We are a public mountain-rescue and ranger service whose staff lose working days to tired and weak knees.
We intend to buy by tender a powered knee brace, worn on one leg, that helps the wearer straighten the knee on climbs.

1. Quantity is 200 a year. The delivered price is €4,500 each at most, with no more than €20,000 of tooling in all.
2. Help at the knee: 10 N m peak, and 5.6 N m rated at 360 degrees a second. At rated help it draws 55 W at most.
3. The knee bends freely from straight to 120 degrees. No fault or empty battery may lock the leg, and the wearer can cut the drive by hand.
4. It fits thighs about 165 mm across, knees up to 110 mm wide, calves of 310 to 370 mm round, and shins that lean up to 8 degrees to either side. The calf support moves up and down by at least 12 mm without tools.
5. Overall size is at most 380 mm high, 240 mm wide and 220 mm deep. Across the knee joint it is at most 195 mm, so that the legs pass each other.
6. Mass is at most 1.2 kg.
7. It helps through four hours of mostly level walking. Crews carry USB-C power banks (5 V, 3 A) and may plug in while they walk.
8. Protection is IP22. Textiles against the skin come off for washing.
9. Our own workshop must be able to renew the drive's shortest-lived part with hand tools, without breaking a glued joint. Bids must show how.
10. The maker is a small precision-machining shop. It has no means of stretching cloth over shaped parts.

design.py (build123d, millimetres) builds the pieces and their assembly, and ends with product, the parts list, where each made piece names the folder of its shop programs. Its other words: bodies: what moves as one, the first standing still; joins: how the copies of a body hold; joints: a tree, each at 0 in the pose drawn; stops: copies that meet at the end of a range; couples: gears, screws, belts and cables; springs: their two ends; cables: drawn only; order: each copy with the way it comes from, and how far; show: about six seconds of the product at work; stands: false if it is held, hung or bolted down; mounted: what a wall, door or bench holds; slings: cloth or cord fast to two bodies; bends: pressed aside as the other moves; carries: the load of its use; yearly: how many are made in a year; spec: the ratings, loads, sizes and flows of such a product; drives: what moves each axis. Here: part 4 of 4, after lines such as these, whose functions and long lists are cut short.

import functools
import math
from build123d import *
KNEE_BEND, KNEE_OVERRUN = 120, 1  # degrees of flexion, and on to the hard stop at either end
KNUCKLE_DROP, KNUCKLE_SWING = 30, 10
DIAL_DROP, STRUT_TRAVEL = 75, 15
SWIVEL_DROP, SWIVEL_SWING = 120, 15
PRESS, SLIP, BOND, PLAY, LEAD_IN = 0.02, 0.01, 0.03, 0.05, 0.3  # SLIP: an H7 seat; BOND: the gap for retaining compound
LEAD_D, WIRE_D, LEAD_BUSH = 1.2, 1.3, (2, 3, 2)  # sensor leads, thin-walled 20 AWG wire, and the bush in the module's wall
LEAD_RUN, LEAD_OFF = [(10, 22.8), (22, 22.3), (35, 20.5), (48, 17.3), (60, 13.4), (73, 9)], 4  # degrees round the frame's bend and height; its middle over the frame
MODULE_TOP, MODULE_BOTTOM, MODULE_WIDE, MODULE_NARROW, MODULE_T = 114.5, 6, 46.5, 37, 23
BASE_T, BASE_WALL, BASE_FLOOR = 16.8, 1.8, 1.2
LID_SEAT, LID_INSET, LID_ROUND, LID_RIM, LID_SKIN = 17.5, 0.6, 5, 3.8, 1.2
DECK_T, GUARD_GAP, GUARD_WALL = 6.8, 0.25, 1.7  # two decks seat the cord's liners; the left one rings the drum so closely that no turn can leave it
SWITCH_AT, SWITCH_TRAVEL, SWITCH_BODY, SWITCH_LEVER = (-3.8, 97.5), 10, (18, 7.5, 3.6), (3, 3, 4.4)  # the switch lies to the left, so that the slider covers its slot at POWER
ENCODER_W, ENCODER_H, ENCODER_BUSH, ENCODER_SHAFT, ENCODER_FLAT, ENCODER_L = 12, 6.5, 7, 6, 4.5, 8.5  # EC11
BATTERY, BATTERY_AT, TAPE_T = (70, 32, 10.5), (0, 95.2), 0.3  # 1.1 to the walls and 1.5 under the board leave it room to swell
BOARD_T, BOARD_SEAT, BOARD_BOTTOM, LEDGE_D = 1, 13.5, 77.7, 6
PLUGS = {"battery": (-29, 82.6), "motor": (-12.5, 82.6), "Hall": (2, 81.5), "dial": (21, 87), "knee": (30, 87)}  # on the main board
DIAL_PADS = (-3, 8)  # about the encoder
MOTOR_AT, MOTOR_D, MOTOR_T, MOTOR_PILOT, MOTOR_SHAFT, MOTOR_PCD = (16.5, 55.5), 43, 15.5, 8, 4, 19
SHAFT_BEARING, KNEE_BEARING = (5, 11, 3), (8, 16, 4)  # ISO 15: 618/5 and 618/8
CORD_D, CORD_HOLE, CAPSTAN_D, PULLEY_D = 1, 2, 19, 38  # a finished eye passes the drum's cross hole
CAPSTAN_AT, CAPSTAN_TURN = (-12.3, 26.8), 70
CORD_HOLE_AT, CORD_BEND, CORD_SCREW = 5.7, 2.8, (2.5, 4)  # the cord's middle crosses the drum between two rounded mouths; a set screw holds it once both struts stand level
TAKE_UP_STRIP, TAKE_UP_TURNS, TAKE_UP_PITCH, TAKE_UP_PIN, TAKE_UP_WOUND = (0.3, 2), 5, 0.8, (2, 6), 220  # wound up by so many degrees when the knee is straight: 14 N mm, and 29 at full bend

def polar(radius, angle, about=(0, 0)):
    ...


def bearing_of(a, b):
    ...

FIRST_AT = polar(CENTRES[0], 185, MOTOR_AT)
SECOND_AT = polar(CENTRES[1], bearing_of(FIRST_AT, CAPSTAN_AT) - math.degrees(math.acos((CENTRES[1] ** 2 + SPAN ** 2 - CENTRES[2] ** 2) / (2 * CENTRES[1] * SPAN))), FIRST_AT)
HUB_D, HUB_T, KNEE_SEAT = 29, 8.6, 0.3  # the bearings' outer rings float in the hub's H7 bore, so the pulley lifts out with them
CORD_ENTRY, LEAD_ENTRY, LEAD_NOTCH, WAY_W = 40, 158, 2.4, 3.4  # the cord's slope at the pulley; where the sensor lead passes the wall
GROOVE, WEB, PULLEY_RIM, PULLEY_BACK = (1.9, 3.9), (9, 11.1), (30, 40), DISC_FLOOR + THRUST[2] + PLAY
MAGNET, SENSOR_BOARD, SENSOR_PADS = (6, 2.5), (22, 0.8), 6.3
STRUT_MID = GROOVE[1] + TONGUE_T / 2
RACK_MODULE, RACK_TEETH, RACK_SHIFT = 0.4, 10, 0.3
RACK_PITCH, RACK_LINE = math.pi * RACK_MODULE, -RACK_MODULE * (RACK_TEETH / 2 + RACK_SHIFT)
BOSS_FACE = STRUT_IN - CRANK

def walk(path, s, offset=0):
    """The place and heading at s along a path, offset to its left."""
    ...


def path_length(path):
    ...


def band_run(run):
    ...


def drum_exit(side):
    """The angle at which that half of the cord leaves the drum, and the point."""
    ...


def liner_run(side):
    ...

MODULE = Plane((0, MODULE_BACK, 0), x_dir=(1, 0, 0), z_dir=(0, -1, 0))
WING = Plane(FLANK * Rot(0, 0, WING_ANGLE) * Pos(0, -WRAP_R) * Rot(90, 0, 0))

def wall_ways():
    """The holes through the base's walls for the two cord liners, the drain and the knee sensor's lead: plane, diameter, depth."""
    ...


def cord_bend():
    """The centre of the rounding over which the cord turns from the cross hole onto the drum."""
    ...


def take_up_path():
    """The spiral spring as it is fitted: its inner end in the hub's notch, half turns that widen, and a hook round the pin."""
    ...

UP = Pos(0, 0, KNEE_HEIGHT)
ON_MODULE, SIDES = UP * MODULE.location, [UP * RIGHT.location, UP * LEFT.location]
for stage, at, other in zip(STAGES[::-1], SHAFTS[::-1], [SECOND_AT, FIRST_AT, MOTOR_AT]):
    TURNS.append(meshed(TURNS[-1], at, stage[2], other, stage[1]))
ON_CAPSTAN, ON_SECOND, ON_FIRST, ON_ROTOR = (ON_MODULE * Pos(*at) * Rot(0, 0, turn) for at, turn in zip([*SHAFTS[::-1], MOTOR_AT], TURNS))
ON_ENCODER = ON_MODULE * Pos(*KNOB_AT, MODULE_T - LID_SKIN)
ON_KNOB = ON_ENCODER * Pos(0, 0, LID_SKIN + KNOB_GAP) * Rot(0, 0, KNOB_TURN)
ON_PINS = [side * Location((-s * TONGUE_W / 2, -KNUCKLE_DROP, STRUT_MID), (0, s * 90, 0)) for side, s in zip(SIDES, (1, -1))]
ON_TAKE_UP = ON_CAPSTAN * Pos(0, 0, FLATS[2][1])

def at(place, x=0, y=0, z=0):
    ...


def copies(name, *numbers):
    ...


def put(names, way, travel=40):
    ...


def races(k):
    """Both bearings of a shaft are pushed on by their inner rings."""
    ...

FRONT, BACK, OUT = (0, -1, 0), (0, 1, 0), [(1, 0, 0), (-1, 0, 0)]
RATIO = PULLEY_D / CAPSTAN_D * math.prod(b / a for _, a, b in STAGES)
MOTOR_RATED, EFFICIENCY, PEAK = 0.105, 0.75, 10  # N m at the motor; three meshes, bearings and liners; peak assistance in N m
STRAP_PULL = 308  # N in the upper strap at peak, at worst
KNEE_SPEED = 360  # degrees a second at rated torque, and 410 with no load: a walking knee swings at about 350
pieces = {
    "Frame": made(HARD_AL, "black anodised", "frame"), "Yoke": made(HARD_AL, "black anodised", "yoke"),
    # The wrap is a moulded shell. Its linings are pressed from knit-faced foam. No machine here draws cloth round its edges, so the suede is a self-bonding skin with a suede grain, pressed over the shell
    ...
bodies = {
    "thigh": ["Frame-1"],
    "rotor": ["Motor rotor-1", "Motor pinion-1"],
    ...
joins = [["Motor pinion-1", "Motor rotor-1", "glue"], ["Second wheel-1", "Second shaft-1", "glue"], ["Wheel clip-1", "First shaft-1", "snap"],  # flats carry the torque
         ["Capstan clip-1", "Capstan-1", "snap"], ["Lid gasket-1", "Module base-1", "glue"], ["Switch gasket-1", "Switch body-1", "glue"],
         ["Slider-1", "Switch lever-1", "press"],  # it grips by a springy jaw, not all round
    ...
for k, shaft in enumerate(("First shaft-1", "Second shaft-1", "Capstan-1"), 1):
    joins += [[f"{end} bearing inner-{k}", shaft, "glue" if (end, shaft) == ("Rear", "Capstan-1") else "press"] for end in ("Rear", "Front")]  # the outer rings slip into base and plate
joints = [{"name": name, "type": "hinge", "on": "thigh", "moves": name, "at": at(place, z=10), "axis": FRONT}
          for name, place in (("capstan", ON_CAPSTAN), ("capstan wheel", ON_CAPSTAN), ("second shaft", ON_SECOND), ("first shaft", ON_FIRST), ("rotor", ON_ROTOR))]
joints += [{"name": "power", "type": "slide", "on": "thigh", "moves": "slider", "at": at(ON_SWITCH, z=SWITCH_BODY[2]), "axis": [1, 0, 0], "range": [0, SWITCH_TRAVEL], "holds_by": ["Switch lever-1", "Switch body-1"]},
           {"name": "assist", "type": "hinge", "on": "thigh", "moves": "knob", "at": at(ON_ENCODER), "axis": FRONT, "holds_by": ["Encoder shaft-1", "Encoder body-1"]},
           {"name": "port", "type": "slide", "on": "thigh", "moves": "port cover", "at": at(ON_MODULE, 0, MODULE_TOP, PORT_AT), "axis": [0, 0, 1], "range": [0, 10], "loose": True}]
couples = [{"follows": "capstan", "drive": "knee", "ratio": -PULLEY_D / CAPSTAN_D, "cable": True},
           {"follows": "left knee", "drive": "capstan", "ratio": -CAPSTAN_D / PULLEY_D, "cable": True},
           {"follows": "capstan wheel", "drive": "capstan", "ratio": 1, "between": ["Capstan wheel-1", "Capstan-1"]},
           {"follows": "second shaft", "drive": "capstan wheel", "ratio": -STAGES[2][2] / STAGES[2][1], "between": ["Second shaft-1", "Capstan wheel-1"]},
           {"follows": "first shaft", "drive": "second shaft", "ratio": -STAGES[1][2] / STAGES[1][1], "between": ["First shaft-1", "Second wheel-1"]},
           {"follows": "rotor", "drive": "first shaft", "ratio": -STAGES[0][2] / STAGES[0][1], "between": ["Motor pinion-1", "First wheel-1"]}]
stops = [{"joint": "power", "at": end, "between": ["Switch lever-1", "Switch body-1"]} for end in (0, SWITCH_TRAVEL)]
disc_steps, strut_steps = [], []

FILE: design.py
for n, (hand, side, out) in enumerate(zip(("right", "left"), SIDES, OUT), 1):
    inward, pair, three, Hand = [-v for v in out], (2 * n - 1, 2 * n), (3 * n - 2, 3 * n - 1, 3 * n), hand.title()
    bodies |= {
        f"{hand} pulley": [f"Knee pulley-{n}", f"Disc shroud-{n}", f"Knee washer-{n}", f"Knee screw-{n}", f"Cord anchor-{n}", f"Knuckle pin-{n}", f"Knuckle clip-{n}", *copies("Knee bearing inner", *pair), *["Knee magnet-1"] * (n == 1)],
        f"{hand} bar": [f"Rack bar-{n}", f"Rack-{n}"],
        f"{hand} strut": [f"Strut-{n}", f"Dial bush-{n}", f"Strut cover-{n}", *copies("Cover screw", *pair), f"Swivel screw-{n}", f"Wave washer-{n}"],
        f"{hand} dial": [f"Strut pinion-{n}", f"Strut dial-{n}", f"Strut stud-{n}", f"Friction ring-{n}"],
        f"{hand} boss": [f"Cuff boss-{n}", f"Stop pin-{n}", f"Cuff plate-{n}", f"Plate pad-{n}", *copies("Cuff spacer", *pair), *copies("Cuff screw", *pair),
                         *(["Calf cuff-1", "Calf band-1", "Cuff belt-1", "Cuff doubler-1"] if n == 1 else ["Calf strap-1"])]}
    joins += [[f"{Hand} band-1", "Frame-1", "glue"], [f"{Hand} liner-1", f"{Hand} band-1", "glue"], [f"Disc cap-{n}", f"{Hand} disc ring-1", "glue"], [f"Hub dowel-{n}", f"{Hand} disc base-1", "press"],
              *[[name, f"Knee pulley-{n}", "glue"] for name in copies("Knee bearing inner", *pair)], *[[name, f"{Hand} disc base-1", "glue"] for name in copies("Ring dowel", *pair)],
              [f"Disc shroud-{n}", f"Knee pulley-{n}", "glue"], [f"Knuckle clip-{n}", f"Knuckle pin-{n}", "snap"], [f"Plate pad-{n}", f"Cuff plate-{n}", "glue"], [f"Rack-{n}", f"Rack bar-{n}", "glue"], [f"Stop pin-{n}", f"Cuff boss-{n}", "press"], [f"Dial bush-{n}", f"Strut-{n}", "press"],
              [f"Strut dial-{n}", f"Strut pinion-{n}", "press"], [f"Strut stud-{n}", f"Strut pinion-{n}", "glue"]]  # the dial goes on a knurl; the stud carries no torque
    joints += [
        {"name": "knee" if n == 1 else "left knee", "type": "hinge", "on": "thigh", "moves": f"{hand} pulley", "at": at(side, z=KNEE_SEAT + KNEE_BEARING[2]), "axis": [1, 0, 0], "range": [0, KNEE_BEND]},
        {"name": f"{hand} knuckle", "type": "hinge", "on": f"{hand} pulley", "moves": f"{hand} bar", "at": at(side, 0, -KNUCKLE_DROP, STRUT_MID), "axis": BACK, "range": [-KNUCKLE_SWING, KNUCKLE_SWING],
         "holds_by": "load"},  # free: the wearer's shin sets it
        {"name": f"{hand} length", "type": "slide", "on": f"{hand} bar", "moves": f"{hand} strut", "at": at(side, 0, -DIAL_DROP, STRUT_MID), "axis": [0, 0, -1], "range": [0, STRUT_TRAVEL],
         "holds_by": [f"Friction ring-{n}", f"Strut-{n}"]},
        {"name": f"{hand} dial", "type": "hinge", "on": f"{hand} strut", "moves": f"{hand} dial", "at": at(side, 0, -DIAL_DROP, STRUT_MID), "axis": out, "holds_by": [f"Friction ring-{n}", f"Strut-{n}"]},
        {"name": f"{hand} swivel", "type": "hinge", "on": f"{hand} strut", "moves": f"{hand} boss", "at": at(side, 0, -SWIVEL_DROP, BOSS_FACE), "axis": [1, 0, 0], "range": [-SWIVEL_SWING, SWIVEL_SWING],
         "holds_by": [f"Wave washer-{n}", f"Cuff boss-{n}"]}]
    couples += [{"follows": f"{hand} dial", "drive": f"{hand} length", "ratio": -360 / (RACK_PITCH * RACK_TEETH), "between": [f"Strut pinion-{n}", f"Rack-{n}"]}]
    stops += [{"joint": f"{hand} knuckle", "at": end, "between": [f"Rack bar-{n}", f"Knee pulley-{n}"]} for end in (-KNUCKLE_SWING, KNUCKLE_SWING)]
    stops += [{"joint": f"{hand} swivel", "at": end, "between": [f"Stop pin-{n}", f"Strut-{n}"]} for end in (-SWIVEL_SWING, SWIVEL_SWING)]
    stops += [{"joint": f"{hand} length", "at": 0, "between": [f"Strut-{n}", f"Rack bar-{n}"]}, {"joint": f"{hand} length", "at": STRUT_TRAVEL, "between": [f"Strut pinion-{n}", f"Rack bar-{n}"]}]
    disc_steps += [
        {"group": f"{hand} pulley", "steps": [{"put": [f"Knee pulley-{n}"]}, *[put(["Knee magnet-1"], out)] * (n == 1), *[put([f"Knee bearing inner-{k}", f"Knee bearing outer-{k}"], inward) for k in pair[::-1]],
                                              put([f"Knee washer-{n}"], inward), put([f"Knee screw-{n}"], inward), put([f"Cord anchor-{n}"], out), put([f"Disc shroud-{n}"], out)]},
        {"group": f"{hand} cap", "steps": [{"put": ["Disc cap-1"]}, put(["Sensor board-1"], inward)]} if n == 1 else None,
        {"group": f"{hand} disc", "steps": [{"put": [f"{Hand} disc base-1"]}, put([f"Hub dowel-{n}"], inward), put(copies("Ring dowel", *pair), out)]},
        {"group": f"{hand} ring", "steps": [{"put": [f"{Hand} disc ring-1"]}, put(["@right cap"] if n == 1 else ["Disc cap-2"], out)]},
        put([f"{Hand} band-1"], (out[0], -1, 0)), put([f"@{hand} disc"], out), put(copies("Hub screw", *three), inward, 20),
        put([f"Thrust washer-{pair[0]}"], out), put([f"@{hand} pulley"], out), put([f"Thrust washer-{pair[1]}"], out), put([f"@{hand} ring"], out), put(copies("Ring screw", *three), inward, 20)]
    strut_steps += [
        {"group": f"{hand} bar", "steps": [{"put": [f"Rack bar-{n}"]}, put([f"Rack-{n}"], out)]},
        {"group": f"{hand} pinion", "steps": [{"put": [f"Strut stud-{n}"]}, put([f"Strut pinion-{n}"], out)]},
        {"group": f"{hand} dial", "steps": [{"put": [f"Strut dial-{n}"]}, put([f"Friction ring-{n}"], inward)]},
        {"group": f"{hand} boss", "steps": [{"put": [f"Cuff boss-{n}"]}, put([f"Stop pin-{n}"], out)]},
        {"group": f"{hand} strut", "steps": [{"put": [f"Strut-{n}"]}, put([f"Dial bush-{n}"], out), put([f"@{hand} bar"], inward), put([f"Strut cover-{n}"], inward), put(copies("Cover screw", *pair), inward),
                                             put([f"@{hand} pinion"], inward), put([f"@{hand} dial"], out), put([f"@{hand} boss"], inward), put([f"Wave washer-{n}"], inward), put([f"Swivel screw-{n}"], inward)]},
        put([f"@{hand} strut"], (0, 0, -1)), put([f"Knuckle pin-{n}"], FRONT), put([f"Knuckle clip-{n}"], tuple(-Plane(ON_PINS[n - 1]).x_dir), 6)]

# Cord and leads are no steps here, simplified. The finished cord is drawn through the capstan and wound on it before that goes in. Each eye is drawn through its liner with a wire, and is
# hung on its anchor in plain sight while the pulley is still in the hand; the pulley then slips into the disc. To renew the cord, lid, clip, plate and rings come off and the pulleys lift out; no bond is broken.
# The knee lead is threaded with bare crimped contacts, which then snap into their plug. The board's plugs go in before the first wheel.
PAST_WHEEL = [round(v, 2) for v in MODULE.from_local_coords(polar(1, bearing_of(CAPSTAN_AT, SECOND_AT))) - MODULE.origin]
order = [
    {"put": ["Frame-1"]},
    {"group": "base", "steps": [{"put": ["Module base-1"]}, put(["Lead bush-1"], OUT[0], 10), put(["Lid gasket-1"], FRONT),
                                *[put([f"{hand} liner-1"], [round(v, 3) for v in Plane(MODULE.location * way.location).z_dir], 20) for hand, (way, *_) in zip(("Right", "Left"), wall_ways())]]},
    put(["@base"], FRONT), put(copies("Frame screw", 1, 2, 3), BACK),
    {"group": "motor", "steps": [{"put": ["Motor stator-1", "Motor rotor-1"]}, put(["Motor pinion-1"], FRONT)]}, put(["@motor"], FRONT), put(copies("Frame screw", 4, 5, 6), BACK),
    {"group": "capstan", "steps": [{"put": ["Capstan-1"]}, put(["Cord screw-1"], FRONT), put(["Capstan wheel-1"], FRONT), put(["Capstan clip-1"], tuple(-Plane(ON_CAPSTAN).x_dir), 12),
                                   put(["Take-up hub-1"], FRONT), put(["Take-up spring-1"], FRONT), *races(3)]}, put(["@capstan"], FRONT),
    {"group": "first shaft", "steps": [{"put": ["First shaft-1"]}, *races(1)]},
    {"group": "second shaft", "steps": [{"put": ["Second shaft-1"]}, put(["Second wheel-1"], FRONT), *races(2)]},
    {"group": "shafts", "steps": [{"put": ["@second shaft"]}, put(["@first shaft"], (FIRST_AT[0] - SECOND_AT[0], 0, FIRST_AT[1] - SECOND_AT[1]))]},
    {"put": ["@shafts"], "path": [(0, -SHAFT_BEARING[2] - PLAY, 0), PAST_WHEEL, (0, -40, 0)]},  # in beside the capstan wheel, into mesh, and down into the seats
    put(["Drive plate-1"], FRONT), put(copies("Plate screw", 1, 2, 3), FRONT), put(["Take-up pin-1"], FRONT),  # the spring is wound up, and the pin goes into its hook
    *filter(None, disc_steps),
    put(["Battery tape-1"], FRONT), put(["Battery-1"], FRONT),
    {"group": "main board", "steps": [{"put": ["Main board-1"]}, put(["Switch body-1", "Switch lever-1"], FRONT), put(["Charge socket-1"], FRONT), put(["Switch gasket-1"], FRONT), put(["Socket seal-1"], (0, 0, 1), 10)]},
    put(["@main board"], FRONT), put(copies("Board screw", 1, 2, 3, 4), FRONT),
    put(["First wheel-1"], FRONT), put(["Wheel clip-1"], tuple(-Plane(ON_FIRST).x_dir), 8),
    {"group": "encoder", "steps": [{"put": ["Dial board-1"]}, put(["Encoder body-1", "Encoder shaft-1"], FRONT), put(["Encoder seal-1"], FRONT)]},
    {"group": "lid", "steps": [{"put": ["Module lid-1"]}, put(["@encoder"], BACK), put(["Encoder nut-1"], FRONT)]},
    put(["@lid"], FRONT), put(copies("Screw seal", 1, 2, 3, 4), BACK), put(copies("Lid screw", 1, 2, 3, 4), BACK),
    {"group": "wrap", "steps": [{"put": ["Thigh wrap-1"]}, put(["Wrap cover-1"], FRONT, 90), put(copies("Wrap insert", 1, 2), BACK), put(["Yoke-1"], BACK, 100),
                                *[step for n, (hand, s) in enumerate((("Right", 1), ("Left", -1)), 1) for way in [(s * WING.z_dir.X, WING.z_dir.Y, WING.z_dir.Z)] for step in (
                                    put([f"Strap tab-{n}"], way), put([f"{hand} wing-1"], way), put(copies("Wing screw", n, n + 2, n + 4), [-v for v in way], 20),
                                    put([f"{hand} lining-1"], [-v for v in way], 20))]]},
    put(["@wrap"], FRONT, 130), put(copies("Yoke screw", 1, 2, 3, 4), BACK), put(copies("Frame screw", 7, 8), BACK),
    put(["Slider-1"], FRONT), put(["Assist knob-1"], FRONT), put(["Knob screw-1"], tuple(Plane(ON_KNOB).x_dir), 20),
    {"group": "port cover", "steps": [{"put": ["Port cover-1"]}, put(["Port plug-1"], (0, 0, -1), 10)]}, put(["@port cover"], (0, 0, 1), 10),
    *strut_steps,
    {"group": "cuff", "steps": [{"put": ["Cuff belt-1"]}, put(["Calf cuff-1"], FRONT, 80), put(["Calf band-1"], BACK), put(["Cuff doubler-1"], (0, 0, 1)), put(["Calf strap-1"], (0, 0, 1))]},
    put(["@cuff"], (0, 0, -1), 70),
    *[put(names, OUT[n % 2], 20) for n in (1, 2) for names in (copies("Cuff spacer", 2 * n - 1, 2 * n), [f"Cuff plate-{n}"], copies("Cuff screw", 2 * n - 1, 2 * n), [f"Plate pad-{n}"])],
    {"group": "upper strap", "steps": [{"put": ["Upper strap-1"]}, put(copies("Strap lining", 1, 2), FRONT),
                                       put(copies("Strap binding", 1, 4), (0, 0, -1)), put(copies("Strap binding", 2, 3), (0, 0, 1))]},
    {"group": "sleeve", "steps": [{"put": ["Mesh sleeve-1"]}, {"put": ["Sleeve piping-1"], "in_place": "wound"}, put(["Hook tab-1"], OUT[1], 20), put(["Thigh pad-1"], FRONT, 90),
                                  put(["Lower strap-1"], BACK, 100)]},
    put(["@sleeve"], BACK, 100), put(["@upper strap"], BACK, 100),
    *[step for n in (1, 2) for step in (put([f"Strap stud-{n}"], OUT[n % 2], 20), put([f"Strap dial-{n}"], OUT[n - 1], 20))],
]


def cable(d, finish, *legs):
    """A cable through legs (body, place, points); at each point it follows the arc through its neighbours."""
    marks = [(body, Vector(at(place, *p))) for body, place, points in legs for p in points]
    steps = [b - a for (_, a), (_, b) in zip(marks, marks[1:])]
    ways = [(a / a.length ** 2 + b / b.length ** 2).normalized() for a, b in zip(steps, steps[1:])]
    first, last = (step * (2 * step.dot(way) / step.length ** 2) - way for step, way in ((steps[0], ways[0]), (steps[-1], ways[-1])))
    return {"d": d, "finish": finish, "through": [[body, list(p), [round(v, 3) for v in way]] for (body, p), way in zip(marks, [first, *ways, last])]}


def cord(n):
    """From the capstan's cross hole, 1.4 turns round the drum, through the liner and round the knee pulley to its anchor."""
    s, hand, middle = (1, -1)[n], ("right", "left")[n], sum(GROOVE) / 2
    start = CAPSTAN_TURN + bearing_of((0, 0), cord_bend()) + 90 + 90 * s
    turn = 360 + (start - drum_exit(s)[0]) % 360
    drum = [(*polar(CAPSTAN_D / 2, start - a, CAPSTAN_AT), CORD_HOLE_AT - 2.1 * CORD_D * a / 360) for a in (turn * k / 17 for k in range(18))]
    wrap = [(s * x, y, middle) for x, y in (polar(PULLEY_D / 2, -90 - CORD_ENTRY * k / 4) for k in (4, 3, 2, 1))]
    return cable(CORD_D, "white plastic", ("capstan", ON_MODULE, drum[:-1]), ("thigh", ON_MODULE, drum[-1:]), ("thigh", UP, [tuple(liner_run(s) @ (k / 10)) for k in range(11)]),
                 ("thigh", SIDES[n], wrap[:1]), (f"{hand} pulley", SIDES[n], wrap[1:]))


def u_turn(x, radius=5.5):
    """A wire that leaves the battery's edge and comes back over the board into its plug."""
    loop = [(x, *polar(radius, a, (BOARD_BOTTOM, PLUG_Z - radius))) for a in range(270, 89, -30)]
    return [(x, BATTERY_AT[1] - BATTERY[1] / 2, loop[0][2]), *loop[:-1], (x, PLUGS["battery"][1] - PLUG_MOUTH, PLUG_Z)]


def motor_lead(angle, plug, x, radius=5):
    """From the stator's rim, up past the bell, to a plug at the board's lower edge."""
    foot, end = BASE_FLOOR + 1.2, PLUGS[plug][1] - PLUG_MOUTH
    rise = [(*polar(MOTOR_D / 2 + out, angle, MOTOR_AT), z) for out, z in (polar(radius, a, (0, foot + radius)) for a in (-90, -60, -30, 0))]
    x0, y0, z0 = rise[-1]
    return rise + [(x0 + (x - x0) * (a / 90) ** 1.7, y0 + (end - y0) * (1 - c), z0 + (PLUG_Z - z0) * s) for a in (30, 60, 90) for c, s in [polar(1, a)]]


def dial_lead():
    """Taped under the lid, clear of the motor's bell; then a slack loop over the board, which lets the lid lift before the plug is pulled."""
    roof, (px, py) = MODULE_T - LID_SKIN - LEAD_D / 2 - 0.1, PLUGS["dial"]
    slack = [(*polar(8, a, (27.5, 93)), roof - 1) for a in range(0, 151, 30)]
    turn = [(*polar(5.5, a, (px - 5.5, py - PLUG_MOUTH)), PLUG_Z + (360 - a) / 90) for a in range(135, 361, 25)]
    return [(25.5, 46, roof), (25.5, 58, roof), (26, 70, roof), (31.5, 82, roof - 0.5), *slack, (16.6, 92.3, roof - 2.1), *turn]


def knee_lead():
    """A slack loop, which lets the disc's ring lift far enough to pull the sensor's plug; then bonded to the floor round the stator's foot, under the motor's bell, and up over the board's edge into its plug."""
    floor, (px, py) = BASE_FLOOR + LEAD_D / 2 + 0.1, PLUGS["knee"]
    foot = [(*polar((MOTOR_D + LEAD_D) / 2 + 0.1, a, MOTOR_AT), floor) for a in range(-35, 46, 16)]
    rise = [(28.2, 75.8, 3.4), (25.5, 76.7, 7.2), (25.2, 76.5, 9.7), (26.6, 76.8, 14.5), (28.1, 78.5, 16.3), (30, 83.8, 15.9)]
    slack = [(*polar(4, a, (15, 27)), DECK_T + 1.6) for a in range(270, 89, -45)]
    return [(32, 23.6, 5.4), (28.5, 23.6, DECK_T + 1.2), (22, 23, DECK_T + 1.6), *slack, (20.5, 31.3, 6.6), (25.3, 33, 3.2), (28.6, 36, floor), (31.6, 39, floor), *foot, *rise, (px, py - PLUG_MOUTH, PLUG_Z)]


PLUG_Z, PLUG_MOUTH = BOARD_SEAT + BOARD_T + 1, 2.5
SENSOR_WAY = [(SENSOR_PADS + 2.5, 12.4), (13, 12.4), (16.6, 12.4), (18.9, 12.1), (20.5, 10.7), (21.1, 8.4), (21.2, 6), (22.2, 3.7)]  # radius, Z
# Rails. 14.8 V, 6.5 A at peak, from the 8 Wh pack through plug J1, a 7 A fuse and two MOSFETs back to back that the slide switch drives: off cuts the drive in hardware, and no current flows either way.
#   They also open while the motor generates over 18.5 V. All behind them bears 28 V or more, which it reaches only at 770 degrees a second of the knee; a TVS diode clamps spikes.
#   3.3 V, 60 mA, from a step-down converter on that rail.
#   Charging: 5 V, 1.5 A from any USB-C supply, through a stand-alone charger for four cells (16.8 V, about 0.45 A, with precharge, cut-off, timer and the pack's thermistor); it works with the switch off or the pack flat.
#   The slim module holds no larger pack: about 600 strides at rated torque. It charges while worn too, so a power bank gives about what level walking takes.
# Motor: a three-phase driver for 35 V and 8 A that measures each phase's current in both directions, three 20 AWG wires to J2, 6.5 A at peak; Hall sensors and thermistor, a six-core lead to J3.
# Assist knob: encoder on the dial board, a four-core lead to J4. Knee angle: MT6701 on the sensor board, a four-core lead with a plug at each end to J5; it is zeroed at the straight stop. The thigh's inertial sensor is on the main board.
# Water: lid, its screws, switch, encoder and socket are sealed, the liners are bedded in the walls, the main board is varnished, and the module drains at its foot.
cables = [
    cord(0), cord(1),  # the two halves of one pre-stretched UHMWPE cord for 1.9 kN, with a spliced eye at each end; 290 N in each at peak, greased where it runs in the steel liners
    *[cable(d, finish, ("thigh", ON_MODULE, u_turn(PLUGS["battery"][0] + dx))) for d, finish, dx in ((WIRE_D, "red plastic", -3), (0.8, "white plastic", 1), (WIRE_D, "black plastic", 3))],
    *[cable(WIRE_D, finish, ("thigh", ON_MODULE, motor_lead(153 - 4 * k, "motor", PLUGS["motor"][0] - 5 + 2 * k))) for k, finish in enumerate(("yellow plastic", "green plastic", "blue plastic"))],
    cable(LEAD_D, "grey plastic", ("thigh", ON_MODULE, motor_lead(140, "Hall", PLUGS["Hall"][0]))),
    cable(LEAD_D, "grey plastic", ("thigh", ON_ENCODER, [(*DIAL_PADS, -ENCODER_H), (DIAL_PADS[0], DIAL_PADS[1] + 3, 3 - ENCODER_H), (DIAL_PADS[0] + 2, DIAL_PADS[1] + 9, -1.1)]), ("thigh", ON_MODULE, dial_lead())),
    cable(LEAD_D, "grey plastic", ("thigh", SIDES[0], [(*polar(r, LEAD_ENTRY), z) for r, z in SENSOR_WAY]), ("thigh", UP, band_run(LEAD_RUN)[::-1]),
          ("thigh", ON_MODULE, knee_lead())),
]

product = {
    "name": "Powered knee brace",
    "yearly": 200,
    "pieces": pieces, "bodies": bodies, "joins": joins, "joints": joints, "couples": couples, "stops": stops, "order": order, "cables": cables,
    "springs": [{"copy": "Take-up spring-1", "from": ["capstan", at(ON_TAKE_UP, *take_up_path()[0][:2], TAKE_UP_STRIP[1] / 2)],
                 "to": ["thigh", at(ON_TAKE_UP, *walk(take_up_path(), path_length(take_up_path()))[:2], TAKE_UP_STRIP[1] / 2)]}],
    "slings": [[name, "right boss", "left boss"] for name in ("Calf cuff-1", "Cuff belt-1", "Calf strap-1")],  # soft bands between both bosses that flex rather than fold
    "bends": [[soft, f"{name}-{n}"] for soft, n in (("Calf cuff-1", 2), ("Calf band-1", 2), ("Cuff belt-1", 2), ("Calf strap-1", 1)) for name in ("Strut", "Swivel screw")],  # the soft cuff gives when a strut swings in at its knuckle
    "drives": [{"joint": "knee", "by": ["Motor stator-1", "Motor rotor-1"], "rated": round(MOTOR_RATED * RATIO * EFFICIENCY, 1), "peak": PEAK, "speed": KNEE_SPEED, "brake": False}],
    "stands": False, "mounted": ["Frame-1"],  # it is worn: straps and sleeve hold the frame to the thigh
    "carries": [{"on": ["Calf band-1"], "newtons": round(1000 * PEAK / SWIVEL_DROP), "way": BACK}],
    "show": [{"move": {"right length": 10, "left length": 10, "right knuckle": -2, "left knuckle": 2}, "seconds": 0.8},
             {"move": {"power": SWITCH_TRAVEL}, "seconds": 0.3}, {"move": {"power": 0, "assist": -120}, "seconds": 0.6},
             *[{"move": {"knee": 60, "right swivel": 6, "left swivel": 6}, "seconds": 0.3}, {"move": {"knee": 5, "right swivel": 0, "left swivel": 0}, "seconds": 0.3}] * 2,
             {"move": {"knee": 100, "right swivel": 10, "left swivel": 10}, "seconds": 1.2}, {"move": {"knee": 0, "right swivel": 0, "left swivel": 0}, "seconds": 1.2},
             {"move": {"right length": 0, "left length": 0, "right knuckle": 0, "left knuckle": 0}, "seconds": 0.7}],
    "spec": {"grams": 1200,
             "volts": 14.8, "watts": 55, "ip": 22,
             "loads": [{"joint": "knee", "newton_metres": PEAK}, *[{"on": name, "newtons": STRAP_PULL / 2, "way": BACK} for name in ("Right wing-1", "Left wing-1")]]},
}
